We want an automatic ice cream kiosk that sells soft-serve with nobody behind the counter. It's for the vending operators we supply, who have spots in shopping centres and cinemas where a staffed stand doesn't pay. The customer orders on a large touch screen, watches the cup being made and takes it from the machine: one flavour, with a choice of three sauces and three dry toppings, within 90 seconds. Plan on 200 machines a year. I'd like each to cost us about 8,000 dollars to build, and there isn't much money for tooling.

It has to stand under a 2.4 m ceiling, on 1.2 m of width and 1.1 m of depth. One or two people must be able to roll it through a doorway 1.2 m wide and 2.0 m high, so keep it under 450 kg. Sites give us one 230 V single-phase outlet; stay within 2,500 W. Rooms get up to 32 °C. The operators already buy a paper cup, 78 mm across the rim, 58 mm at the base and 58 mm high, and a full one with everything on it can weigh 0.3 kg. One visit should load at least 250 cups and 10 litres of liquid mix.

The mix must stay below 5 °C. Whoever services the machine should be able to take out the parts that touch the mix and wash them without tools. Customers include children, so no hand may get at anything that moves, and the machine has to pass IEC 60335-2-75.

---

**What an unattended scoop asks for**

Three things size this machine. The first is the freezer: stiff ice cream loads its drive far more than anything else. The second is the cup, which must collect ice cream, sauce and topping and then reach a customer's hand. The third is the doorway, which is lower than a machine that people notice from across a hall.

**Bring the cup to the outlets**

All the outlets could hang over one fixed cup. They don't fit: the chute that delivers the cup is 88.9 mm across, wider than the cup's 78 mm rim, so it covers the spot alone. A single swinging arm could visit separate stations. They span 542 mm, so its radius would be at least 271 mm, and the stations would lie on a deep arc. A bought robot arm would eat most of the 8,000 dollars.

I put the stations on a straight line: cups at x -280, nozzle at 0, sauces at 132, toppings at 262. A handler with traverse, lift, swing and cup spin runs under them. The swing turns the cup from the rear line to the hatch.

Everything else stacks in levels. The condensing unit is on the floor, electrics above it, then the freezer, and cups, mix, sauces and toppings on a deck at 970 mm. The freezer's shelf is a drained pan, because it roofs the electrics.

**Freezing and pushing out the mix**

The cylinder is 304, 94 mm bore and 250 mm long, with a copper evaporator soldered round it. At 2 bar its 3 mm wall sees 0.2 × 47 / 3 = 3 MPa. Pipe with a 4 mm wall is bored and honed, so that the scrapers follow it.

Gravity could feed it from the tank above. The head over the cylinder's axis would fall from about 440 to 250 mm as the tank empties, and the flow with it. A gear pump keeps the pressure steady and draws one part of air with two of mix. A sensor stops it at 1.5 bar; relief valves open at 2 bar.

The beater motor gives 750 W at 1,400 rpm, or 5.1 N m. Through a 10:1 worm at about 82%, that is 42 N m at 140 rpm. The shaft's tang is its weakest section. Taken as the ellipse that fits inside it, it sees 2 × 42,000 / (π × 10 × 6.9²) = 56 MPa at most, and twice that at the drive's peak of 84 N m.

The head is milled acetal. Its piston's nose shuts inside the nozzle, so no seal has to slide over the port's edge. A 200 N actuator works it through a 2:1 lever, giving 400 N. Pressure on the 24 mm piston is at most 90 N; the rest covers seals and stiff product.

**Force on each axis**

- Traverse: about 6 kg at 1 m/s², with friction, needs some 20 N. The NEMA 23 and 20 mm lead ball screw give 200 N. That surplus lets it run without an encoder.
- Lift: 3 kg weighs 30 N; the lead screw gives 120 N. Back-driving torque is at most 30 × 4 / (2π) = 19 N mm before friction. Friction takes about half, and the motor's detent, typically 15 N mm or more, holds the rest without a brake.
- Swing: 0.55 N m through 18:90 gears gives 2 N m rated, against about 0.3 N m to start the arm. The arm's overhang of about 1.7 N m puts roughly 40 N on each bearing, 40 mm apart.
- Spin: a belt from a small gear motor gives 0.2 N m, for a 0.3 kg cup that turns about its own axis.
- Hatch: the shutter weighs about 4 N; its screw gives 25 N.
- Cup turret: friction in the plain slewing ring, and of the cups that slide over the floor, takes about 0.6 N m; the motor gives 3.5.
- Cup-drop cams and topping augers have 0.7 and 0.3 N m motors. Sticky cups and damp toppings decide those, so they go to test.

**Cups that last the day**

One stack of 250 cups would be 58 + 249 × 6.5 = 1,677 mm tall, with about 770 mm free under the roof. Four tubes of 75 on a turret hold 300. Below them, four cams hold the second cup before they release the lowest.

**A hatch that children will test**

Eight light beams guard the opening, and a pressure-sensitive edge covers the strip below them. A spring-locked bolt holds the shutter shut. Handler, cup and topping drives, outlet valve and UV lamp have power only while it reports shut and locked. The stop button and both service doors cut every drive, while cooling goes on.

**Two hundred a year, few tools**

A moulded body would need tools that this volume can't repay. The cabinet is 40 mm square tube with 1.5 mm laser-cut skins, rolled at the edges, welded and powder-coated. The freezer's shelf, deck, chamber and tank are folded 304; the electrics shelf stays dry and is galvanised. The handler is mostly milled 6061 on bought rails.

Only the topping canisters and their lids are injection-moulded: 600 of each a year, in a deep tapered shape that sheet doesn't give. The screen's bezel is drawn over a simple form. The cams, with teeth, ledge, blade and ramp in one piece, are printed in PA12.

Motors, condensing unit, refrigerant and relief valves, sauce pumps, light curtain, screen and controls are bought.

**Cables and hoses**

Leads to the carriage pass a plug and an energy chain of 40 mm radius, eight diameters of the thickest lead. Those for the arm run through the hollow swing shaft. The door's leads hang in a loop at its hinge. The main refrigerant lines rise on the left, clear of electrics and rear door. Drips drain to a 10 litre bin.

**Building it and washing it**

The cabinet is welded and coated first. Condensing unit, electrics, freezer and chamber slide in on their own levels; handler and loaded deck follow, then the door. The lit header is bolted on from above, so it can travel separately.

For washing, a pin frees the valve's lever. Even fully raised, the actuator's rod ends 5.5 mm below the top of the head, so two thumb screws come out and the actuator is lifted off. Then the relief valve's ring is pulled to let out the pressure, and four hand nuts free the head, and the beater draws out forward with its seal. Two slim thumb screws let the nozzle out of the head; they end 1 mm above its tip, clear of the cup. A knob on the lever's pivot frees the piston with its lever. Two more hand nuts open the pump; the feed tube lifts out, and so does the agitator, which sits loose on its shaft's end and is turned by a flat.

The knob is 25 mm across because the actuator's 200 N act 25 mm in front of the head. They would tip the pivot's 20 mm foot if its screw pulled with less than 200 × 25 / 10 = 500 N. A small thumb screw, turned to 0.5 N m, would pull with 0.5 / (0.2 × 0.006) = 417 N; the knob, turned to 1 N m, pulls with 833 N. The actuator's 250 N peak needs 625 N, and acetal creeps: the pull left between washes must be measured, and a disc spring added if it falls short. At 30 mm it would stand in the way of the hand nut beside it.

**Against the brief**

Two changes asked for below, under washing, are not yet in the model that follows. They hold up its release.

- Ceiling: met, 2,170 mm of 2,400 to the sign's top.
- Floor space: met. Brake pedals turned outward make it 1,028 mm wide, of 1,200; bezel to rear hinges is 957 mm, of 1,100.
- Doorway: met, 1,787 mm high of 2,000 without the header, and 1,028 wide of 1,200.
- Mass: met, 400 kg of 450. Each castor is rated for 250 kg and normally carries 100. On doorsills and worn floors a diagonal pair can see 200 kg each, which would overload smaller castors for 150 kg by a third. Even at the brief's limit it would be 450 / 2 = 225 kg each. Pushing it over a doorsill has to be tried with two people.
- Power: met by sum at rated load. Cooling 570 W, beater about 1,000 W, 24 V supply about 400 W and 12 V lighting supply 70 W, both at full load, make 2,040 W of 2,500. At its 84 N m peak the beater would take some 1,000 W more, so the inverter must cap it near 60 N m.
- Choice: met, three sauce pumps, three topping canisters, a 32-inch touch screen and a window.
- Cups: met, 300 for 250. The cup and its 0.3 kg: met; the holder's seat is 58.6 mm for the 58 mm base, and the lift's 120 N exceed 30 + 3 N.
- Mix: met, about 12 litres below the pump, for 10.
- 90 seconds: to be tested. Motion takes about 16 s; the rest is for filling, sauce and topping. Recovery after a long run of sales must be measured too.
- Mix below 5 °C: to be tested. A regulator holds the tank's coil at -3 °C.
- 32 °C room: to be tested. I estimate 38 °C at the condenser, as some exhaust returns round the baffle.
- Washing without tools: missed. The relief valves and air jet have hexagons and need hand grips instead. Tank, cylinder and probes stay in; the buyer must be asked if washing them in place will do. The short mix hose needs a tool too. Besides, at 34 mm long between pipe ends 8 mm apart, it can't come off while the tank is in place; a piece that draws out sideways by hand must replace it, in lagging that opens. Its joints, which must hold 2 bar, and its way out through the deck around it have to be worked out.
- Hand safety and IEC 60335-2-75: to be tested.
- 8,000 dollars: not costed. Laser-cut sheet, stock motors and only two injection-moulded pieces serve it. Parts, work and moulds are still to be priced.

One trade-off remains for spares. The ball screw's supports are reamed together with their bed, so a new one must be reamed in place.

design.py (build123d, millimetres) builds the pieces and their assembly, and ends with product, the parts list, where each made piece names the folder of its shop programs. Its other words: bodies: what moves as one, the first standing still; joins: how the copies of a body hold; joints: a tree, each at 0 in the pose drawn; stops: copies that meet at the end of a range; loops: pins that close a linkage; couples: gears, screws, belts and cables; springs: their two ends; cables: drawn only; order: each copy with the way it comes from, and how far; show: about six seconds of the product at work; yearly: how many are made in a year; spec: the ratings, loads, sizes and flows of such a product; drives: what moves each axis; tools: tool points with their payload; tolerances: datums, sizes and fits that matter, by piece. Part 1 of 8:

FILE: design.py
"""Automatic soft-serve kiosk: cabinet, freezer, dispensers and a four-axis cup handler."""

import math
from functools import cache
from itertools import product as every_combination

from build123d import *


UP, DOWN, LEFT, RIGHT, FRONT, BACK = (0, 0, 1), (0, 0, -1), (-1, 0, 0), (1, 0, 0), (0, -1, 0), (0, 1, 0)
CUT = Mode.SUBTRACT
PITCH = {3: 0.5, 4: 0.7, 5: 0.8, 6: 1, 8: 1.25}  # metric coarse threads
CLEAR = {3: 3.4, 4: 4.5, 5: 5.5, 6: 6.6, 8: 9}  # their clearance holes
SUNK_HEAD = 2.24  # a countersunk head's diameter, in thread diameters
DRILL_POINT = 0.3  # height of a drill's point, in diameters
LEAD_IN, SEAT_GRIP = 0.5, {"688": 0.01, "6902": 0.02, "6002": -0.01}  # N7 seats lie so much under the outer ring; the ball screw's are H7
SEAL_LEAD_ANGLE, SEAL_LEAD_R, VALVE_LEAD, OUTLET_LEAD = 20, 2, 2.5, 1.5  # O-ring lead-ins to ISO 3601-2, and their lengths in the head and the tank's outlet
SWITCH_THREAD, SWITCH_GAP = (8, 1), 1.5  # the home switches: M8 x 1, set to half their range


def at(x, y, z, way=UP):
    """A place whose z axis looks along way; a screw that stands there points the other way."""
    return Location(Plane((x, y, z), z_dir=way))


def grid(xs, ys, zs, way=UP):
    """Places at every combination of the given coordinates."""
    return [at(*point, way) for point in every_combination(*(v if isinstance(v, (tuple, list, range)) else (v,) for v in (xs, ys, zs)))]


def pair(half, middle=0):
    return (middle - half, middle + half)


def row(pitch, count, middle=0):
    return [middle + pitch * (k - (count - 1) / 2) for k in range(count)]


def polar(radius, angle):
    return (radius * math.cos(math.radians(angle)), radius * math.sin(math.radians(angle)))


def within(frame, places):
    return [frame * place for place in places]


def deeper(places, depth):
    return [place * Pos(0, 0, -depth) for place in places]

# Cabinet: x from the middle, y from the door's face, z from the floor
WIDTH, DEPTH, BOTTOM, TOP, EDGE_R = 960, 890, 95, 1785, 40
SKIN, FLOOR_T, BODY_Y, ROLL_LAND = 1.5, 3, 60, 60  # sheet gauges
HALF, INNER, FLOOR_Z = WIDTH / 2, WIDTH / 2 - SKIN, BOTTOM + FLOOR_T
TUBE, TUBE_WALL, RUNNER_T = 40, 2, 3  # welded frame of square tube, with angles as shelf runners
POST_X, BAY, FRAME_END = INNER - TUBE / 2, INNER - TUBE, DEPTH - EDGE_R
HINGE_POST_Y, FRONT_POST_Y, MID_POST_Y, REAR_POST_Y = BODY_Y + TUBE / 2, 132, 495, FRAME_END - TUBE / 2
BEAM_Z = (FLOOR_Z + TUBE / 2, TOP - SKIN - TUBE / 2)
CROSS_BEAMS = [(HINGE_POST_Y, BEAM_Z[0]), (430, BEAM_Z[0]), (HINGE_POST_Y, BEAM_Z[1]), (REAR_POST_Y, BEAM_Z[1])]
SHELF_T, SHELF_HALF, SHELF_SCREW_X, FLANGE_HALF = 3, 433, 415, BAY - TUBE - 3
CHAMBER_Z, ELECTRICS_Z, FREEZER_SHELF_Z, DECK_Z = 280, 481, 720, 970  # top faces of the four levels
FRONT_Y, REAR_Y, RUNNER_L = FRONT_POST_Y - TUBE / 2, MID_POST_Y - TUBE / 2, 375
RUNNER_HOLES, LONG_RUNNER_HOLES = pair(65, RUNNER_L / 2), (120, 369, 618)
CHAMBER_SCREWS = grid(pair(SHELF_SCREW_X), [FRONT_Y + y for y in RUNNER_HOLES], CHAMBER_Z)
ELECTRICS_SCREWS = grid(pair(SHELF_SCREW_X), [REAR_Y + y for y in RUNNER_HOLES], ELECTRICS_Z)
FREEZER_SHELF_SCREWS = grid(pair(SHELF_SCREW_X), [REAR_Y + y for y in RUNNER_HOLES], FREEZER_SHELF_Z)
DECK_SCREWS = grid(pair(SHELF_SCREW_X), [FRONT_Y + y for y in LONG_RUNNER_HOLES], DECK_Z)

# Castors
CASTOR_X, CASTOR_Y, CASTOR_TURN, WHEEL_D, WHEEL_W, TRAIL = 425, (105, 805), 40, 65, 35, 27
PAD_T, CASTOR_PLATE_T, CASTOR_HOLES = 10, 4, (80, 60)
CASTOR_H = BOTTOM - PAD_T
CASTORS = [Pos(x, y, CASTOR_H) for y in CASTOR_Y for x in pair(CASTOR_X)]
CASTOR_BOLTS = grid(pair(CASTOR_HOLES[0] / 2), pair(CASTOR_HOLES[1] / 2), -CASTOR_PLATE_T, DOWN)

# Rear face
REAR_DOOR_HALF, REAR_DOOR_Z, REAR_DOOR_D, REAR_GAP = 410, (490, 1700), 17, 2
REBATE, REBATE_T, REBATE_L = 20, 4, 1160  # the angle that the door shuts on and its lock catches behind
REAR_KEEPER = Pos(-REAR_DOOR_HALF - 11, DEPTH - SKIN - REBATE, sum(REAR_DOOR_Z) / 2)
GRILLE_HALF, GRILLE_Z, GRILLE_LAP = 390, (185, 440), 25
GRILLE_SCREWS = grid(row(380, 3), DEPTH + SKIN, (GRILLE_Z[0] - GRILLE_LAP / 2, GRILLE_Z[1] + GRILLE_LAP / 2), BACK)
MESH_T, FLOOR_VENTS, FLOOR_MESH = 1, grid(pair(335), 625, FLOOR_Z), (186, 270)  # every vent has an insect screen
FAN, FAN_D, FAN_HOLES = 120, 25, 105
FANS = grid(pair(200), DEPTH - SKIN, 1560, FRONT)
FAN_SCREWS = [fan * place for fan in FANS for place in grid(pair(FAN_HOLES / 2), pair(FAN_HOLES / 2), -SKIN, DOWN)]
REAR_LOCK, TONGUE_Y = Pos(-380, DEPTH, 1100), (-24.6, -21.6)
TONGUE_SCREW = at(0, TONGUE_Y[0], 0, FRONT)
INLET = Pos(-448, DEPTH, 560)  # IEC 60320 C20 inlet: cut-out 25 x 32, screws 42 apart
INLET_SCREWS = grid(0, 3, pair(21), BACK)

# Hinges and locks
HINGE_D, HINGE_L, HINGE_PIN, HINGE_OFF, HINGE_LEAF = 16, 100, 9, 8.5, 16  # on the left edge
DOOR_HINGES = [Pos(-HALF - HINGE_OFF, BODY_Y - 1, z) for z in row(640, 3, 940)]
REAR_HINGES = [Pos(REAR_DOOR_HALF - REAR_GAP / 2, DEPTH + HINGE_OFF, z) * Rot(0, 0, -90) for z in (700, 1500)]
LOCK_Y, LOCK_Z, LOCK_W, LOCK_H, LOCK_PROUD, LOCK_BODY = 86, (418, 1597), 30, 124, 5, (24, 92)
LOCKS = [Pos(HALF, LOCK_Y, z) for z in LOCK_Z]
LOCK_SCREWS = grid(-SKIN, 0, pair(54), LEFT)
SPINDLE_Z, HOOK_X, HOOK_T, HOOK_REACH, KEEPER_D, KEEPER_L = 30, -24, 4, 42, 8, 35  # hook and keeper pin
HOOK_SCREW = at(HOOK_X - HOOK_T, 0, SPINDLE_Z, LEFT)

# Door
DOOR_D, DOOR_TOP, DOOR_TUBE = BODY_Y - 2, TOP - 2, 25
DOOR_FRAME_Y, STILE_Z, DOOR_RAIL_Z = SKIN + DOOR_TUBE, (140, 1740), (255, 375, 895, 1025, 1720)
BACKER_D, BACKER_L = 30, 120  # tube between the stile and each hinge
EARTH_STUDS = [Pos(x, y, z) * Rot(turn, 0, 0) for x, y, z, turn in ((-448, DEPTH - SKIN, 630, 90), (-400, DOOR_FRAME_Y, DOOR_RAIL_Z[3], -90), (275, DEPTH - SKIN, 1490, 90))]  # cabinet, door, rear door; masked for coating
WINDOW_HALF, SILL_Z, WINDOW_HIGH, WINDOW_LOW, WINDOW_R = 391, 433, 825, 692, 30
TRIM_W, TRIM_T, PANE_T, PANE_LAP = 12, 10, 5, 22
HATCH_X, HATCH_Z, HATCH_W, HATCH_H, HATCH_R = 88, 736, 168, 180, 18
TONGUE_X, TONGUE_Z, TONGUE_R = pair(119, HATCH_X), 614, 45
BEAM_PITCH, BEAMS, BEAM_D, BEAM_Y = 21, 8, 7, 17  # holes of the light curtain
STUD_IN = 8  # clinch studs under the trim
WINDOW_STUDS = [at(x, SKIN, z, BACK) for x, z in [*((x, SILL_Z - STUD_IN) for x in row(220, 4)), (-WINDOW_HALF - STUD_IN, 630), (-330, WINDOW_HIGH + STUD_IN), (-90, WINDOW_HIGH + STUD_IN), (300, WINDOW_LOW + STUD_IN), (WINDOW_HALF + STUD_IN, 560)]]
SCREEN = Pos(-179, 0, 1326)
BEZEL_W, BEZEL_H, BEZEL_R, BEZEL_PROUD, BEZEL_D, BEZEL_T, BEZEL_DRAFT = 500, 790, 30, 50, 30, 2.6, 3
VIEW_W, VIEW_H, MONITOR_W, MONITOR_H = 395, 700, 440, 744  # 32-inch panel, 393 x 698 active
MONITOR_D, BEZEL_POST_D = BEZEL_PROUD - BEZEL_T, 14
MONITOR_SCREWS = grid(pair(190), SKIN, pair(200), BACK)
BEZEL_SCREWS = grid(pair(233), SKIN, pair(330), BACK)
COMPUTER_SCREWS = grid(pair(50), 2, pair(50), BACK)  # VESA 100

# Header: z from the roof
HEADER_H, HEADER_RIM, HEADER_RECESS, HEADER_PANE_T, HEADER_FOOT = 185, 32, 25, 3, 150
HEADER = Pos(0, 0, TOP)
HEADER_BOLTS = grid(pair(350), (125, DEPTH - 125), SKIN)  # reached through plugged holes in the top
HEADER_PLUGS, PLUG_D = deeper(HEADER_BOLTS, SKIN - HEADER_H), 20
HEADER_CABLE, CABLE_HOLE = at(-250, 125, SKIN), 22
HEADER_LAMPS = [at(x, DEPTH / 2, HEADER_H - SKIN, DOWN) * Rot(0, 0, 90) for x in pair(380)]
SIGN_T, PLAQUE_T, INSERT_D = 10, 12, 5
SIGN_SCREWS = grid(row(260, 4), SKIN, 105, BACK)
SIGN_OUTLINE = [[(-391, 73), (-455, 87), (-494, 135), (-485, 191)], [(-446, 224), (-454, 279), (-415, 318), (-358, 328)],
                [(-312, 315), (-240, 351), (-122, 378), (-18, 385), (43, 381), (69, 362)], [(65, 343), (88, 321), (118, 300)],
                [(154, 295), (150, 335), (171, 360), (205, 358), (236, 329)], [(240, 292), (266, 298)],
                [(289, 308), (317, 335), (367, 350), (420, 343), (457, 313)], [(460, 283), (480, 238), (482, 182)], [(461, 147)],
                [(397, 61), (384, 52)], [(366, 54)], [(267, 97), (264, 57), (240, 30)], [(202, 27), (4, 64), (-163, 56)], [(-316, 15), (-356, 15), (-384, 38)]]
BANNER_OUTLINE = [[(-351, 105), (-174, 146), (14, 154)], [(210, 121), (238, 80)], [(205, 45), (14, 81), (-163, 74)], [(-322, 35), (-366, 60)]]
TUB_OUTLINE = [(266, 243, 8), (229, 134, 8), (372, 71, 8), (433, 167, 8)]
SWIRL_OUTLINES = [[[(270, 249), (276, 280)], [(304, 292), (318, 262), (364, 219)], [(409, 185)]],
                  [[(315, 286), (321, 309)], [(341, 320), (357, 291), (409, 250)], [(449, 215), (451, 188)], [(429, 176), (411, 200), (366, 233)]],
                  [[(352, 321), (388, 330), (426, 318)], [(437, 296), (418, 304)], [(399, 303), (409, 285), (440, 259)], [(453, 225), (420, 256), (372, 292)]]]
SWOOSH_OUTLINE = [[(-296, 307), (-165, 344), (-49, 368)], [(38, 375), (47, 366)], [(40, 357)], [(12, 352), (52, 341)], [(76, 328), (81, 319)], [(76, 313), (-8, 324), (-143, 318)], [(-285, 294), (-296, 298)]]

# Motors
NEMA17, NEMA17_HOLES, NEMA17_PILOT = 42.3, 31, 22
NEMA23, NEMA23_HOLES, NEMA23_PILOT, NEMA23_FLANGE = 56.4, 47.14, 38.1, 5
NEMA17_TAPS = grid(pair(NEMA17_HOLES / 2), pair(NEMA17_HOLES / 2), 0)
SMALL_MOTOR_TAPS = grid(pair(8.5), 0, 0)
NUT_T, NUT_BARREL = 3.5, 10.2  # flanged nut of a Tr8 screw
NUT_SCREWS = grid(0, pair(8), NUT_T)
BUFFER_D, BUFFER_H, STOP_PIN_H = 10, 6, 8  # the traverse meets buffers end on; lift and shutter meet stop pins from the side
SMALL_BORE = 4.02  # on the flatted 4 mm shaft of a small gear motor

# Hatch drive
CARRIER_T, CARRIER_Z, CARRIER_REACH, CARRIER_STUD_X, HATCH_STROKE = 3, (618, 1102), 82, 122, 200
CARRIER_Y = DOOR_FRAME_Y + CARRIER_T
CARRIER_STUDS = grid(pair(CARRIER_STUD_X, HATCH_X), DOOR_FRAME_Y, DOOR_RAIL_Z[2:4], BACK)
SHUTTER_T, SHUTTER_HALF, SHUTTER_Z, SHUTTER_Y, BRACKET_T = 4, 96, (636, 868), CARRIER_Y + 3, 3
GUIDE_W, GUIDE_D, GUIDE_L, GUIDE_X, GUIDE_Z = 18, 12, 442, 102.5, 860
GUIDE_HOLES, GUIDE_PLAY = row(214, 3), 0.5
GUIDE_SCREWS = grid(pair(GUIDE_X, HATCH_X), CARRIER_Y + GUIDE_D, [GUIDE_Z + z for z in GUIDE_HOLES], BACK)
SHUTTER_SCREWS = grid(pair(25, HATCH_X), SHUTTER_Y, SHUTTER_Z[1] - 20, FRONT)
HATCH_AXIS_Y, HATCH_LEAD = 55, 8
HATCH_MOTOR = Pos(HATCH_X, HATCH_AXIS_Y, CARRIER_Z[1]) * Rot(180, 0, 0)
HATCH_NUT = Pos(HATCH_X, HATCH_AXIS_Y, SHUTTER_Z[1]) * Rot(0, 0, 90)
HATCH_MOTOR_SCREWS = within(HATCH_MOTOR, deeper(NEMA17_TAPS, -CARRIER_T))
HATCH_STOPS = [at(HATCH_X - 94, CARRIER_Y, SHUTTER_Z[0] - BUFFER_D / 2, BACK), at(HATCH_X - 60, CARRIER_Y, SHUTTER_Z[1] + HATCH_STROKE + BUFFER_D / 2, BACK)]
SOFT_EDGE_HALF, SOFT_EDGE_H, SOFT_EDGE_T, SOFT_EDGE_LAP = 88.5, 14, 8, 6  # it trips at 15 N and gives 6 more; the shutter stops within 2
BOLT_D, BOLT_STROKE, BOLT_OUT, BOLT_COLLAR, GUARD_FOOT, GUARD_L = 8, 10, 17, 16, 13, 84
GUARD_LOCK = Pos(HATCH_X + 46, HATCH_AXIS_Y + 1, SHUTTER_Z[1] + BOLT_D / 2 + 0.5)  # its bolt lies over the shut shutter's bracket
GUARD_SCREWS = grid(GUARD_LOCK.position.X + GUARD_L - 10, CARRIER_Y + GUARD_FOOT, (829, 847), BACK)
HATCH_SWITCH = at(HATCH_X + 30, HATCH_AXIS_Y, SHUTTER_Z[1] + HATCH_STROKE + SWITCH_GAP)

# Cup handler, at home under the cup chute with its arm to the rear
HOME_X, SWING_Y, CUP_Z, ARM_REACH = -280, 250, 565, 170
STROKE, LIFT_RANGE, SWING_RANGE = 600, (-60, 160), (-180, 0)
STATION_Y = SWING_Y + ARM_REACH
COLUMN, SWING = Pos(HOME_X, SWING_Y, 0), Pos(HOME_X, SWING_Y, CUP_Z)
BED_X, BED_Y, BED_T, RAIL_Y, RAIL_L, RAIL_PITCH, RAIL_H, BLOCK_H = (-429, 370), (68, 208), 12, (86, 190), 680, 60, 15, 28
BED_Z, SCREW_Y, SCREW_RISE, BALL_LEAD = CHAMBER_Z + BED_T, sum(RAIL_Y) / 2, 64, 20
SCREW_Z, PLATE_T, CARRIAGE_X, CARRIAGE_HALF = BED_Z + SCREW_RISE, 10, -85, 36
PLATE_Z = BED_Z + BLOCK_H + PLATE_T
TRACK_MIDDLE = HOME_X + CARRIAGE_X + STROKE / 2
RAILS = [Pos(TRACK_MIDDLE, y, BED_Z) for y in RAIL_Y]
RAIL_SCREWS = grid(row(RAIL_PITCH, 12), 0, 9.7)
BLOCKS = [Pos(HOME_X + CARRIAGE_X, y, BED_Z) for y in RAIL_Y]
BLOCK_SCREWS = grid(pair(13), pair(13), BLOCK_H + PLATE_T)
BED_SCREWS = grid((-245, 175), pair(26, SCREW_Y), BED_Z)
SUPPORT_T, SUPPORT_HALF, SUPPORT_H, SUPPORT_LIP = 22, 32, 94, 4
SUPPORT_OFF = STROKE / 2 + CARRIAGE_HALF + BUFFER_H
SUPPORTS = [Pos(TRACK_MIDDLE, SCREW_Y, BED_Z) * Rot(0, 0, turn) * Pos(SUPPORT_OFF, 0, 0) for turn in (0, 180)]  # fixed, floating
SUPPORT_SCREWS = grid(SUPPORT_T / 2, pair(20), -BED_T, DOWN)
CAP_T, HOOD_T, SPACER_L = 3, 1.2, 10
CAP_SCREWS = grid(SUPPORT_T + CAP_T, pair(17), pair(17, SCREW_RISE), RIGHT)
TRACK_BUFFER = at(0, 0, BLOCK_H + PLATE_T / 2, LEFT)
TRACK_SWITCH = at(SWITCH_GAP - BUFFER_H, -20, BLOCK_H + PLATE_T / 2, RIGHT)
HOOD_SCREWS = grid(SUPPORT_T / 2, pair(24), SUPPORT_H + HOOD_T)
BALL_SCREW = SUPPORTS[0] * at(SUPPORT_LIP, 0, SCREW_RISE, RIGHT)  # z = 0 at the fixed bearings' shoulder
THREAD_L = 2 * (SUPPORT_OFF + SUPPORT_LIP) + 1.5  # the far bearing floats clear of its lip
MOUNT_T, TRAVERSE_MOTOR_X, COUPLING = 12, 366, BALL_SCREW * Pos(0, 0, 45)
COUPLING_SET_SCREWS = [at(14, 0, 5, RIGHT), at(11.5, 0, 25, RIGHT)]
MOTOR_MOUNT = Pos(TRAVERSE_MOTOR_X, SCREW_Y, BED_Z)
MOUNT_SCREWS = grid(-MOUNT_T / 2, pair(20), -BED_T, DOWN)
DOWEL_D, DOWEL_L, DOWEL_HOLE = 5, 16, 11
SUPPORT_DOWELS, MOUNT_DOWELS = grid(SUPPORT_T / 2, pair(8), 0, DOWN), grid(-MOUNT_T / 2, pair(8), 0, DOWN)
BED_DOWELS = [frame * place * Pos(0, 0, -DOWEL_L / 2) for frame, places in zip((*SUPPORTS, MOTOR_MOUNT), (SUPPORT_DOWELS, SUPPORT_DOWELS, MOUNT_DOWELS)) for place in places]
RAIL_DOWELS = grid(pair(STROKE / 2, TRACK_MIDDLE), RAIL_Y[0] - (RAIL_H + DOWEL_D) / 2, CHAMBER_Z)  # the front rail lies against them; the carriage sets the other
TRAVERSE_MOTOR_SCREWS = grid(NEMA23_FLANGE, pair(NEMA23_HOLES / 2), pair(NEMA23_HOLES / 2, SCREW_RISE), RIGHT)
NUT_BLOCK, NUT_BLOCK_HALF, BALL_NUT_D = Pos(HOME_X + CARRIAGE_X, SCREW_Y, SCREW_Z), 20, 39
BALL_NUT_SCREWS = [at(NUT_BLOCK_HALF + 10, *polar(25, angle), RIGHT) for angle in (30, 150, 210, 330)]
NUT_BLOCK_SCREWS = grid(-10, pair(24), PLATE_Z - PLATE_T - SCREW_Z, DOWN)

# Lift, with x and y from the swing axis
RAIL_FACE, COLUMN_T, COLUMN_HALF, COLUMN_TOP, HEAD_T, LIFT_SCREW_X, LIFT_LEAD, LIFT_SCREW_L = -70, 15, 28, 719, 8, -43, 4, 405
COLUMN_X = RAIL_FACE - COLUMN_T / 2
COLUMN_SCREWS = grid(COLUMN_X, pair(19), PLATE_Z - PLATE_T, DOWN)
HEAD_SCREWS = grid(COLUMN_X, pair(15), COLUMN_TOP + HEAD_T)
LIFT_MOTOR = Pos(LIFT_SCREW_X, 0, COLUMN_TOP + HEAD_T) * Rot(180, 0, 0)
LIFT_MOTOR_SCREWS = within(LIFT_MOTOR, deeper(NEMA17_TAPS, -HEAD_T))
SLIDER_Z, SLIDER_L, SLIDER_H = -136, 45, 13  # below the cup's base
LIFT_RAIL_L, LIFT_RAIL_Z = LIFT_RANGE[1] - LIFT_RANGE[0] + SLIDER_L, CUP_Z + SLIDER_Z + sum(LIFT_RANGE) / 2
LIFT_RAIL_SCREWS = grid(RAIL_FACE + 3.5, 0, row(25, 11, LIFT_RAIL_Z), RIGHT)
LIFT_STOPS = grid(RAIL_FACE, -10, pair((LIFT_RAIL_L + BUFFER_D) / 2, LIFT_RAIL_Z), RIGHT)
LIFT_SWITCH = at(RAIL_FACE + SLIDER_H - SWITCH_GAP, 19.5, 365, LEFT)
MAST_T, MAST_Z, MAST_TIES = 2, (400, 585), pair(19, 55)
MAST_X = RAIL_FACE - COLUMN_T - MAST_T
MAST_SCREWS = grid(MAST_X, 19, (MAST_Z[0] + 20, MAST_Z[1] - 20), LEFT)
CHAIN_Y, CHAIN_R, CHAIN_W, CHAIN_H, CHAIN_END_L = 329, 40, 26, 20, 30  # energy chain behind the track; it bends at eight diameters of the thickest lead
FIXED_END, MOVING_END = Pos(-75, CHAIN_Y, CHAMBER_Z), Pos(-64, CHAIN_Y - SWING_Y, CHAMBER_Z + 2 * CHAIN_R)
CHAIN_SCREWS = grid(pair(8), 0, 2)
HANDLER_PLUG, PLUG_SCREWS = Pos(-150, CHAIN_Y, CHAMBER_Z), grid(pair(20), 0, 2)

# Swing and spin, with z from the cup's base
LIFT_PLATE_X, LIFT_PLATE_Z = (RAIL_FACE + SLIDER_H, RAIL_FACE + SLIDER_H + 5), (-160, -48)
SLIDER_SCREWS = grid(LIFT_PLATE_X[1], pair(10), pair(10, SLIDER_Z), RIGHT)
HOUSING_Z, HOUSING_HALF, LEDGE_T, SEAL_H, SWING_SEAL_D = (-100, -46), 21.5, 5, 7, 30
HOUSING_SCREWS = grid(LIFT_PLATE_X[0], pair(15), (-88, -60), LEFT)
LIFT_NUT = Pos(LIFT_SCREW_X, 0, HOUSING_Z[1])
SWING_MODULE, SWING_TEETH, PINION_TEETH, WHEEL_Z, HUB_END = 0.8, 90, 18, (-112, -105.5), -122
PINION_Y, PINION_Z = SWING_MODULE * (SWING_TEETH + PINION_TEETH) / 2, (-113, -103)
SWING_MOTOR = Pos(0, PINION_Y, HOUSING_Z[0] + LEDGE_T) * Rot(180, 0, 0)
SWING_MOTOR_SCREWS = within(SWING_MOTOR, deeper(NEMA17_TAPS, -LEDGE_T))
SWING_BACKLASH, SWING_FLAT, PINION_BORE = 0.04, 7, 5.02
WHEEL_SET_SCREW, PINION_SET_SCREW = at(15, 0, -117, RIGHT), at(6, 0, -116.5, RIGHT)
FLAG_Y = -30  # the home switch sees the screw's head; the wheel's face lies beyond its reach
SWING_SWITCH, FLAG_SCREW = at(0, FLAG_Y, HOUSING_Z[0]), at(0, FLAG_Y, WHEEL_Z[1])
ARM_Z, ARM_FLOOR, ARM_HALF, LID_T, FLANGE_T, BELT_SPAN, BELT_ROOM, BELT_Z = (-40, -10), -28, 24, 1.5, 5, 80, 11, (-24.5, -18.5)
ARM_SCREWS = [at(*polar(15.5, 45 + 90 * k), ARM_FLOOR) for k in range(4)]
LID_SCREWS = grid(pair(17.5), (35, 150), ARM_Z[1] + LID_T)
CUP_SENSOR = Pos(0, 112, ARM_Z[1] + LID_T)
CUP_SENSOR_SCREWS = grid(pair(17.5), 0, 2)
SPIN_MOTOR = Pos(0, ARM_REACH - BELT_SPAN, ARM_FLOOR - 3) * Rot(0, 0, 90)
SPIN_MOTOR_SCREWS = within(SPIN_MOTOR, deeper(SMALL_MOTOR_TAPS, -3))
SPINDLE, PULLEY_Z, PULLEY_D, SPINDLE_TOP, HOLDER_BORE = Pos(0, ARM_REACH, 0), (-26, -12), 12.22, -8, 8.1  # GT2, 20 teeth
PULLEY_SET_SCREWS, KEY_HOLE = [at(7.5, ARM_REACH - BELT_SPAN, -15, RIGHT), at(8, ARM_REACH, -15, RIGHT)], 4.5
CUP_RIM, CUP_BODY, CUP_BASE, CUP_H, CUP_BEAD, CUP_NEST, CUPS_A_TUBE = 78, 73, 58, 58, 2.5, 6.5, 75

# Freezer, with y along the cylinder from its front face
FREEZER = Pos(0, STATION_Y + 52, 867)
ALONG = at(0, 0, 0, BACK)
BARREL_D, BARREL_WALL, BARREL_L, END_PLATE_T, FREEZER_FOOT = 100, 3, 250, 8, -84
BARREL_BORE = BARREL_D - 2 * BARREL_WALL
BARREL_STOCK, BARREL_HONE = 4, 0.1  # the wall of the pipe as bought, and what boring leaves a side
FREEZER_BED_L, FREEZER_BED_HALF, SHELF_DROP = 376, 66, FREEZER_SHELF_Z - FREEZER.position.Z
FREEZER_BED_SCREWS = grid(pair(83), (35, 200, 345), SHELF_DROP + SHELF_T)
COIL_D, COIL_PITCH, COIL_TURNS, COIL_START, COIL_TAIL, JACKET_D, JACKET_T = 8, 18, 10.5, 25, 110, 158, 20
COIL_R, COPPER_WALL, INLET_Y, INLET_D, INLET_BORE, INLET_TOP = (BARREL_D + COIL_D) / 2, 0.8, 228, 16, 13, 95
TAIL_SLOT_W, TAIL_SLOTS = 14.5, [(COIL_START + 1, 8, 55), (COIL_START + COIL_PITCH * COIL_TURNS, 125, 172)]  # y, and angles from the top
CAP_IN, BEATER_SHAFT_D, TANG, TANG_L, SOCKET_SHANK = 12, 20, 14, 16, 24.98
RING_T, RING_D, RING_BORE, RING_Y, RING_FLAT = 8, 76, 50, (9, 72, 146, 219), 36  # a ring, then three discs on the shaft
HELIX_D, HELIX_SWEEP, HELIX_START, SCRAPER_W = 8, 110, 35, 16
HELIX_R, BEATER_L = (RING_D + HELIX_D) / 2, RING_Y[-1] + RING_T - RING_Y[0]
SCRAPER_FLOAT, SCRAPER_PIN_D, SCRAPER_PIN_L, SCRAPER_BACK = 1, 4, 14, RING_FLAT + 8  # the blades slide on pins, and lift off for washing
SCRAPER_SEATS = [at(0, y + RING_T / 2, RING_FLAT) for y in RING_Y]
SPRING_D, SPRING_WIRE, SPRING_COILS, SPRING_FREE, SPRING_FITTED = 6.5, 0.6, 3, 9, 5.5  # four press each blade on the wall with 25 N
BUSH_D, BUSH_FLANGE, SEAL_PRESS, REGISTER_D, REGISTER_Y, REDUCER_BOSS = 24, 2, 0.3, 48, (261, 266), 70
HEAD_PILOT, HEAD_THRUST_D = 2, 56
BEATER_PLAY, BELL_PRESS = 1, 2  # the welded beater floats between head and socket; its seal's bell stays pressed over that play
SOCKET_Y, REDUCER_Y, REDUCER_HUB, WORM_DROP, MOTOR_FACE, BEATER_RATIO = 262, 330, 92, 50, 80, 10
HUB_Y = pair(REDUCER_HUB / 2, REDUCER_Y)
REDUCER_BOLTS = grid(pair(40), pair(35, REDUCER_Y), FREEZER_FOOT - SHELF_T, DOWN)
BEATER_MOTOR = Pos(MOTOR_FACE, REDUCER_Y, -WORM_DROP) * Rot(0, -90, 0)  # IEC 80 B14
KEY_Y, KEY_L, KEY_Z = REDUCER_Y - 10, 50, (8.5, 15.5)  # DIN 6885, 8 x 7
SOCKET_SCREW = at(0, HUB_Y[1] + 3, 0, BACK)
STUDS, STUD_L, HAND_NUT_L = grid(pair(56), 0, pair(56), FRONT), 60, 22
HEAD_HALF, HEAD_Z, HEAD_FLANGE, VALVE_Y, VALVE_HALF, VALVE_TOP, PORT_Z, PORT_D = 68, (-70, 66), 27, STATION_Y - FREEZER.position.Y, 22, 12, -37, 16
PISTON_D, PISTON_TIP, PISTON_PIN_Z, PISTON_STROKE, NOZZLE_TIP = 24, -58, 30, 25, -82
SEAT_D, SEAT_Z, VALVE_PLAY = 16, -47, 0.06  # the piston's nose shuts in the nozzle, so that no seal crosses the port
NOSE_SEAL_Z, PISTON_SEAL_Z, NOZZLE_SEAL_Z, NOZZLE_FLANGE = -54, -21, -63, 4
VALVE_MOUTHS = [at(0, VALVE_Y, HEAD_Z[0], DOWN), at(0, VALVE_Y, VALVE_TOP)]  # the nozzle goes in from below, the piston from above
NOZZLE_SCREWS = grid(pair(16.5), 0, HEAD_Z[0] - NOZZLE_FLANGE, DOWN)
BLEED_VALVE = at(-38, -HEAD_FLANGE, 5, FRONT)  # relieves the cylinder; its ring is pulled before the hand nuts are undone
VALVE, STAR_T, PISTON_SLOT, HEAD_GROOVE, HEAD_GROOVE_DEPTH = Pos(0, VALVE_Y, 0), 4, 13, (52.5, 56.5), 2.3
LEVER_ARM, LEVER_T, PIVOT_D, PIVOT_WASHER_T = 35, 3, 10, 1.6
PIVOT_L = -VALVE_Y - HEAD_FLANGE + LEVER_T / 2 + 0.2
LEVER_TILT = math.degrees(math.atan(PISTON_STROKE / 2 / LEVER_ARM))
PIVOT = Pos(-LEVER_ARM, VALVE_Y, PISTON_PIN_Z + PISTON_STROKE / 2)
PIVOT_SEAT = Pos(-LEVER_ARM, -HEAD_FLANGE, PIVOT.position.Z) * at(0, 0, 0, FRONT)
ACTUATOR = Pos(LEVER_ARM, STATION_Y, DECK_Z)
CLEVIS_Z = FREEZER.position.Z + PISTON_PIN_Z - PISTON_STROKE / 2 - DECK_Z
ACTUATOR_SCREWS = grid(pair(29), 0, 4)  # room for fingers beside the case
SOLENOIDS = [Pos(-260, y, FREEZER_SHELF_Z) for y in (560, 650)]
SOLENOID_SCREWS = grid(0, pair(22), 2)
REGULATOR = Pos(-260, 730, FREEZER_SHELF_Z)  # holds the tank's coil at -3 C, just above the mix's freezing point
CONDENSER = Pos(0, 655, FLOOR_Z) * Rot(0, 0, -90)  # takes air from the left
CONDENSER_BOLTS = grid(pair(175), pair(195), 2)
BAFFLE_X, BAFFLE_TOP, BAFFLE_CABLES = -228, 414, at(-400, REAR_Y + SKIN, 180, BACK)
INTAKE_HALF, INTAKE_Z, COIL_FACE, AIR_SEAL_W = 140, (FLOOR_Z + 30, FLOOR_Z + 300), -217, 10  # the coil's finned face, and the foam strip round it
LIQUID_Z, LIQUID_RISER_Y, CELLAR_Y, LINE_ROOM = 385, 735, (620, 660), 10  # where the liquid line and the handler's leads pass the baffle
TRAY_T, TRAY_HALF, TRAY_H, DRIP_TRAY_L = 1, 60, 25, 780
DRIP_TRAY, TRAY_DRAIN = Pos(0, STATION_Y - 15, CHAMBER_Z), Pos(60, -20, 0)
PAN_Y, PAN_H, PAN_DRAIN, DRAIN_D, DRAIN_L = (FREEZER.position.Y, FRAME_END - 2), 18, Pos(-370, 505, FREEZER_SHELF_Z), 12, 35  # the freezer's shelf is a pan
WASTE_BIN, BIN_SIZE = Pos(100, 255, FLOOR_Z), (400, 300, 100)
BARREL_SENSOR = Pos(36, 0, CAP_IN)  # in the cylinder's cap, over the shaft
HOSE_D, HOSE_LAP, CLIP_W, LAGGING_D, LAGGING_BORE = 22, 13, 9, 86, 48

# Cold store, with z from the deck
STORE = Pos(0, 653, DECK_Z)
TANK_X, TANK_Y, TANK_T, TANK_R, TANK_TOP, FOAM_T, CASE_FLOOR, CASE_LIP, LEG_HALF = 115, 135, 1.2, 20, 423, 25, 115, 20, 120
CASE_X, CASE_Y, TANK_BOTTOM = TANK_X + TANK_T + FOAM_T, TANK_Y + TANK_T + FOAM_T, CASE_FLOOR + SKIN + FOAM_T
TANK_FLOOR, GASKET_T, LID_SHEET, PICKUP_L = TANK_BOTTOM + TANK_T, 3, 1, 203
STORE_SCREWS = grid(pair(100), pair(CASE_Y + 14), SKIN)
PUMP = Pos(0, -TANK_Y, TANK_TOP - 53)  # on the tank's front wall, y into the tank
PUMP_MODULE, PUMP_TEETH, PUMP_Y, PUMP_GEAR_W, PUMP_PORT_X, PUMP_TUBE_Y, PUMP_SIZE = 1.25, 16, (1, 21), 10, 17, 14, (46, 31)
PUMP_OFF, PUMP_MOUNT_D, PUMP_MOUNT_L, PUMP_COVER_T, PUMP_SOCKET_Z = PUMP_MODULE * PUMP_TEETH / 2, 90, 30, 12, -23
PUMP_BORES, PUMP_BACKLASH, PUMP_GROOVE, PUMP_GROOVE_DEPTH, MIX_SEAL_D, PICKUP_HOLE = (6.05, 6.1), 0.05, (24.5, 27.5), 1.5, 16, 4
PUMP_FLAT, PUMP_PLAY, PUMP_GASKET_T, PUMP_STUD_IN, DUCKBILL_GAP, GLAND_D = 2.55, 0.1, 1.5, 16, 1, 16
RELIEF_VALVE = at(PUMP_PORT_X, PUMP_Y[1] + PUMP_COVER_T, 0, BACK)  # over the outlet; it spills into the tank
AIR_JET = at(-PUMP_PORT_X, PUMP_Y[1] + PUMP_COVER_T, 0, BACK)  # over the inlet: the pump draws one part of air with two of mix
SHIM_D = 14  # the pump is clamped on two shims, which set the gasket's squeeze
PUMP_STUDS = grid(pair(35), 0, 0, BACK)
PUMP_MOUNT_SCREWS = grid(pair(12), 0, 37, BACK)  # above the mix; they hold the drive on the wall while the pump is off for washing
PUMP_MOTOR = at(0, -TANK_T - PUMP_MOUNT_L, PUMP_OFF, BACK)
MIX_MOTOR_TAPS = [at(*polar(15.5, 90 * k), 0) for k in range(4)]
AGITATOR = Pos(0, -25, 0)
BOSS_TOP, AGITATOR_HUB_Z, BOSS_D, BOSS_FOOT, BOSS_FLANGE_D, BOSS_FLANGE_T = 155, (156, 164), 28, CASE_FLOOR + 10, 62, 6
AGITATOR_SCREWS = grid(pair(24), 0, -3, DOWN)  # from the motor's face
PROBE_AT = (65, 55)
INLET_MOUTH = FREEZER * Pos(0, INLET_Y, INLET_TOP)
OUTLET, OUTLET_Y = Pos(0, INLET_MOUTH.position.Y, DECK_Z), INLET_MOUTH.position.Y - STORE.position.Y  # the tank's outlet and drain, right over the inlet
SLEEVE_D, SLEEVE_Z = 18, 28
FEED_D, FEED_R, FEED_LEVEL, FEED_PLUG_L, FEED_PLUG_D, FEED_GROOVE = 8, 20, 215, 30, 12.7, (10.6, 2)
FEED_TOP, FEED_END = PUMP * Pos(PUMP_PORT_X, PUMP_TUBE_Y, PUMP_SOCKET_Z - DUCKBILL_GAP), TANK_FLOOR - 24
FEED_PATH = [tuple(FEED_TOP.position), (FEED_TOP.position.X, FEED_TOP.position.Y, FEED_LEVEL, FEED_R), (0, OUTLET_Y, FEED_LEVEL, FEED_R), (0, OUTLET_Y, FEED_END)]
CHILL_D, CHILL_X, CHILL_PITCH, CHILL_R, CHILL_END, CHILL_TOP = 6, 70, 40, 15, 80, 315
CHILL_Z, CHILL_SIDE, CHILL_CORNER, LINING_T = TANK_BOTTOM - CHILL_D / 2, TANK_X + TANK_T + CHILL_D / 2, TANK_R + TANK_T + CHILL_D / 2, FOAM_T - CHILL_D
CHILL_Y = row(CHILL_PITCH, 7, -5)  # seven passes under the floor and up both sides; the fifth runs past the outlet
CHILL_PATH = [(-CHILL_X, CHILL_Y[0], CHILL_END), (-CHILL_X, CHILL_Y[0], CHILL_Z, CHILL_R),
              *[((-1) ** k * CHILL_SIDE, *corner) for k, (a, b) in enumerate(zip(CHILL_Y, CHILL_Y[1:]))
                for corner in ((a, CHILL_Z, CHILL_CORNER), (a, CHILL_TOP, CHILL_PITCH / 2), (b, CHILL_TOP, CHILL_PITCH / 2), (b, CHILL_Z, CHILL_CORNER))],
              (CHILL_X, CHILL_Y[-1], CHILL_Z, CHILL_R), (CHILL_X, CHILL_Y[-1], CHILL_END)]
LINING_Z = CASE_FLOOR + SKIN + LINING_T

# Cup magazine and dropper, from the drop axis on the deck
CUPS, TURRET_R, CUP_PLATE_T, CUP_POST_D, CUP_POST_L = Pos(HOME_X, STATION_Y, DECK_Z), 90, 3, 8, 36
TURRET, CUP_FLOOR_Z = Pos(0, -TURRET_R, 0), 2 * CUP_PLATE_T + CUP_POST_L
RING_MODULE, RING_TEETH, CAM_TEETH, DROP_TEETH, DROP_BORE, RING_SPIGOT, TEETH_TOP = 1, 92, 18, 36, 82, 86, 11  # a turn of the pinion drops two cups, so its index finds the cams
CAM_R, CAM_ANGLES = RING_MODULE * (RING_TEETH + CAM_TEETH) / 2, (45, 135, 225, 315)
CAMS = [Pos(*polar(CAM_R, angle), 0) * Rot(0, 0, angle + 180) for angle in CAM_ANGLES]  # +x looks at the cups
CUP_POSTS = [polar(CAM_R, angle) for angle in CAM_ANGLES] + [(-105, -120), (105, -120), (0, -212)]
LOWER_POST_SCREWS, UPPER_POST_SCREWS = [at(x, y, 0, DOWN) for x, y in CUP_POSTS], [at(x, y, CUP_FLOOR_Z) for x, y in CUP_POSTS]
CUP_BASE_SCREWS = grid(pair(110), (-222, 43), CUP_PLATE_T)
DROP_MOTOR = Pos(RING_MODULE * (RING_TEETH + DROP_TEETH) / 2, 0, 0) * Rot(0, 0, 90)
DROP_PINION, DROP_FACE, DROP_SET_SCREW = DROP_MOTOR * Pos(0, 0, CUP_PLATE_T + 0.3), 8, at(6.5, 0, 11, RIGHT)
DROP_MOTOR_SCREWS = within(DROP_MOTOR, deeper(SMALL_MOTOR_TAPS, -CUP_PLATE_T))
TURRET_MOTOR = TURRET * Pos(0, 0, CUP_FLOOR_Z - CUP_PLATE_T) * Rot(0, 0, 90)
TURRET_MOTOR_TAPS = grid((13, -35), pair(15), 0)
CUP_TUBE_D, CUP_TUBE_WALL, CUP_TUBE_L, SPIDER_T, SPIDER_Z, CHUTE_D, CHUTE_L = 90, 3, 560, 8, (62, 200), 88.9, 180
CUP_TUBES = [polar(TURRET_R, 90 * k) for k in (1, 2, 3, 4)]  # the first stands over the dropper
RING_BACKLASH, TURRET_BORE, TURRET_FLAT = 0.2, 8.05, 3.03
FLOOR_BORE, CAM_CONE_Z, CAM_TIP_R = 88, 31, 10.5  # the cams' cones gather a stack that stands up to 5 off centre
SLEW_D, SLEW_RACE, SLEW_BORE, SLEW_H = 80, 56, 24, 12  # the ring that carries the magazine's weight and tilt
SLEW_SCREWS = [at(*polar(35, 45 + 90 * k), -CUP_PLATE_T, DOWN) for k in range(4)]
CORE_D, COLLAR_D, COLLAR_L = 80, 100, 15
TUBE_LIFT = SPIDER_Z[1] + SPIDER_T - CUP_FLOOR_Z + 1  # a tube and its sleeve of cups lift clear of the spiders under the roof
SPIDER_SCREWS = [at(*polar(18, 90 * k), SPIDER_T) for k in range(4)]

# Toppings and sauces
TOPPING_X, SAUCE_X = 262, 132
TOPPINGS, RACK_T, RACK_L, RACK_H, CANISTER_PITCH = Pos(TOPPING_X, STATION_Y + 32, DECK_Z), 2, 178, 70, 62
CANISTER_X, CANISTER_H, CANISTER_WALL, CANISTER_HALF, CANISTER_TOP, AUGER_RISE = row(CANISTER_PITCH, 3), 250, 2, (84, 88.5), 29.5, 15
CANISTERS = [TOPPINGS * Pos(x, 0, RACK_T + AUGER_RISE) for x in CANISTER_X]  # on the auger's axis, at the rack's front face
RACK_SCREWS = grid(pair(CANISTER_PITCH / 2), (30, RACK_L - 30), RACK_T)
RACK_BACK, COMB_L, COMB_HALF = RACK_L + 6, 36, 26.8  # the rack's rear wall carries the motors, and a comb that keeps the canisters upright
PEG, PEG_D = at(0, 20, -AUGER_RISE), 6  # in the rack's floor; tipped up off it and drawn forward, a canister lifts out with its auger
DOG_Y, DOG_D, DOG_L, DOG_SLOT, DOG_BORE = 173.5, 2, 10.5, 2.5, 4.7  # the cross pin of the motor's shaft lies in a slot of the hub
SPOUT_D, SPOUT_L, AUGER_WIRE, AUGER_R, AUGER_PITCH, AUGER_TURNS, AUGER_HUB_Y = 24, 20, 3, 8, 18, 10.25, (161, 176)
SPOUT_SPIGOT, FLAP_T, CANISTER_DRIVE_D = 9, 1.5, 12
FLAP_SCREW = at(0, -SPOUT_L - FLAP_T, 20, FRONT)
AUGER_MOTOR_SCREWS = grid(pair(21), RACK_BACK + 3, 0, BACK)
FUNNEL, FUNNEL_HALF, FUNNEL_SIDE, FUNNEL_THROAT, FUNNEL_DROP = TOPPINGS * Pos(0, -30, 0), 89, 25, 18, 180
FUNNEL_SCREWS = grid(pair(FUNNEL_HALF + 10), 0, SKIN)
SAUCES, SAUCE_RACK_D, SAUCE_RACK_H, BOTTLE_D, BOTTLE_X, BOTTLE_Y = Pos(255, 155, DECK_Z), 160, 110, 84, row(95, 3), 52
SAUCE_RACK_SCREWS = grid(pair(125), (-13, SAUCE_RACK_D + 13), RACK_T)
SAUCE_PUMPS = [Pos(x, SAUCE_RACK_D, 62) for x in BOTTLE_X]
SAUCE_PUMP_SCREWS = grid(pair(26), 2, 0, BACK)
SAUCE_PLATE, SAUCE_PLATE_T, SAUCE_TUBE_D, SAUCE_TUBE_L, SAUCE_TUBE_UP = Pos(SAUCE_X, STATION_Y, DECK_Z), 3, 6, 215, 30
SAUCE_TUBES = [polar(7, 120 * k) for k in range(3)]
SAUCE_PLATE_SCREWS = grid(0, pair(20), SAUCE_PLATE_T)

# Chamber and electrics
LINER_Y, CHAMBER_FRONT = FREEZER.position.Y - 0.5, BODY_Y + 4
FLOOR_CABLES, DECK_CABLES = (383, 188, CABLE_HOLE), (-90, 300, CABLE_HOLE)  # x, y, diameter
CHAMBER_LAMPS = [Pos(x, 160, DECK_Z - SHELF_T) * Rot(180, 0, 0) for x in pair(220)]
UV_LAMP = Pos(20, 355, DECK_Z - SHELF_T) * Rot(180, 0, 0)
LAMP_L = 300
LAMP_SCREWS = grid(pair(LAMP_L / 2 - 7), 0, 2)
STOP_BUTTON = at(0, FRONT_Y, DECK_Z + 28, FRONT)

COVER_Y, COVER_Z, DRAIN_HOSE_Z = FRAME_END - 2, (ELECTRICS_Z + 14, FREEZER_SHELF_Z - 30), 595
COVER_SCREWS = grid(row(350, 3), COVER_Y + SKIN, ELECTRICS_Z + 27, BACK)
DOOR_SWITCH = Pos(330, CHAMBER_FRONT, DOOR_RAIL_Z[0])
DOOR_SWITCH_SCREWS, MAGNET_FOOT = grid(pair(20), -13, 0, FRONT), 4
MAGNET_STUDS = grid(pair(20), DOOR_FRAME_Y - CHAMBER_FRONT, 0, BACK)
REAR_SWITCH = Pos(-372, FRAME_END - 2, DECK_Z + 15) * Rot(0, 0, 180)  # on the deck's rear flange
REAR_MAGNET = Pos(REAR_SWITCH.position.X, DEPTH - SKIN + DOOR_FRAME_Y - CHAMBER_FRONT, REAR_SWITCH.position.Z) * Rot(0, 0, 180)
DIN_X, DIN_Y, DIN_H = (-405, 145), 790, 7.5  # top-hat rail, EN 60715
DIN_SCREWS = grid((DIN_X[0] + 14, DIN_X[1] - 14), DIN_Y, ELECTRICS_Z + 1)
DIN_UNITS = {"Terminal row": (60, 45), "Breaker": (36, 70), "Contactor": (45, 85), "Cooling contactor": (45, 85), "Safety relay": (45, 110), "Lighting supply": (40, 100), "Reversing relays": (50, 70), "Cooling relays": (20, 70), "PLC": (130, 75), "Modem": (30, 80)}  # width, height
DRIVERS = [Pos(x, 565, ELECTRICS_Z) for x in row(50, 4, -305)]
DRIVER_SCREWS = grid(0, pair(56), 2)
INVERTER = Pos(350, 600, ELECTRICS_Z)
INVERTER_SCREWS = grid(0, pair(78), 2)
SUPPLY = Pos(270, 775, ELECTRICS_Z)
SUPPLY_SCREWS = grid(pair(75), pair(25), -SHELF_T, DOWN)
DUCT_Y, DUCT_X = 690, (-390, 290)
DUCT_SCREWS = grid((-350, 250), DUCT_Y, ELECTRICS_Z + 2)
BOARD_L, BOARD_W, BOARD_T, STANDOFF_L = 160, 80, 1.6, 12
BOARDS = [Pos(x, 570, ELECTRICS_Z - SHELF_T + STANDOFF_L) for x in (-90, 110)]
OUTPUT_X, BOARD_SUPPLY_X, BOARD_INPUT_X, BOARD_TERMINAL_Y = row(15, 4, -38) + row(15, 4, 38), -58, 38, 33
BOARD_SCREWS = grid(row(BOARD_L / 2 - 5, 3), pair(BOARD_W / 2 - 5), BOARD_T)


# ---------------------------------------------------------------- features


def block(xs, ys, zs, mode=Mode.ADD):
    """A box between three pairs of faces."""
    with Locations(tuple(sum(span) / 2 for span in (xs, ys, zs))):
        Box(*(abs(b - a) for a, b in (xs, ys, zs)), mode=mode)


def drum(places, d, length, mode=Mode.ADD):
    """Cylinders that stand on the places."""
    with Locations(*(places if isinstance(places, list) else [places])):
        Cylinder(d / 2, length, align=(Align.CENTER, Align.CENTER, Align.MIN), mode=mode)


def holes(places, d, depth, skip=0):
    """Plain holes that run down from skip under the places."""
    drum(deeper(places, skip + depth), d, depth, CUT)


def turned(profile, places=(Location(),), mode=Mode.ADD):
    """Revolves a profile of (radius, z) about the z axis of each place."""
    with BuildPart(mode=Mode.PRIVATE) as body:
        with Locations(Location()):
            revolve(Plane.XZ * outline(profile), Axis.Z)
    with Locations(*places):
        add(body.part, mode=mode)


def drilled(places, d, depth, skip=0):
    """Blind holes that end in the drill's point."""
    turned([(0, 0), (0, -depth - DRILL_POINT * d), (d / 2, -depth), (d / 2, 0)], deeper(places, skip), CUT)


def tapped(places, d, depth, skip=0):
    """Blind threads, drilled three pitches deeper."""
    holes(places, d, depth, skip)
    drilled(places, d - PITCH[d], depth + 3 * PITCH[d], skip)


def sunk(places, d, depth):
    """Clearance holes for countersunk screws."""
    head, hole = SUNK_HEAD * d / 2, CLEAR[d] / 2
    turned([(0, 0), (0, -depth), (hole, -depth), (hole, hole - head), (head, 0)], places, CUT)


def outline(corners):
    """A face through corners (u, v), or (u, v, radius) where the corner is round."""
    points, runs = [Vector(c[0], c[1]) for c in corners], []
    for k, corner in enumerate(corners):
        p, radius = points[k], corner[2] if len(corner) > 2 else 0
        a, b = (points[k - 1] - p).normalized(), (points[(k + 1) % len(points)] - p).normalized()
        half = math.radians(a.get_angle(b)) / 2
        reach = radius / math.tan(half) if radius else 0
        runs.append((p + a * reach, p + (a + b).normalized() * (radius / math.sin(half) - radius), p + b * reach) if radius else (p, None, p))
    edges = [Edge.make_three_point_arc(*run) for run in runs if run[1] is not None]
    edges += [Edge.make_line(a[2], b[0]) for a, b in zip(runs, runs[1:] + runs[:1]) if (a[2] - b[0]).length > 1e-6]
    return Face(Wire(edges))
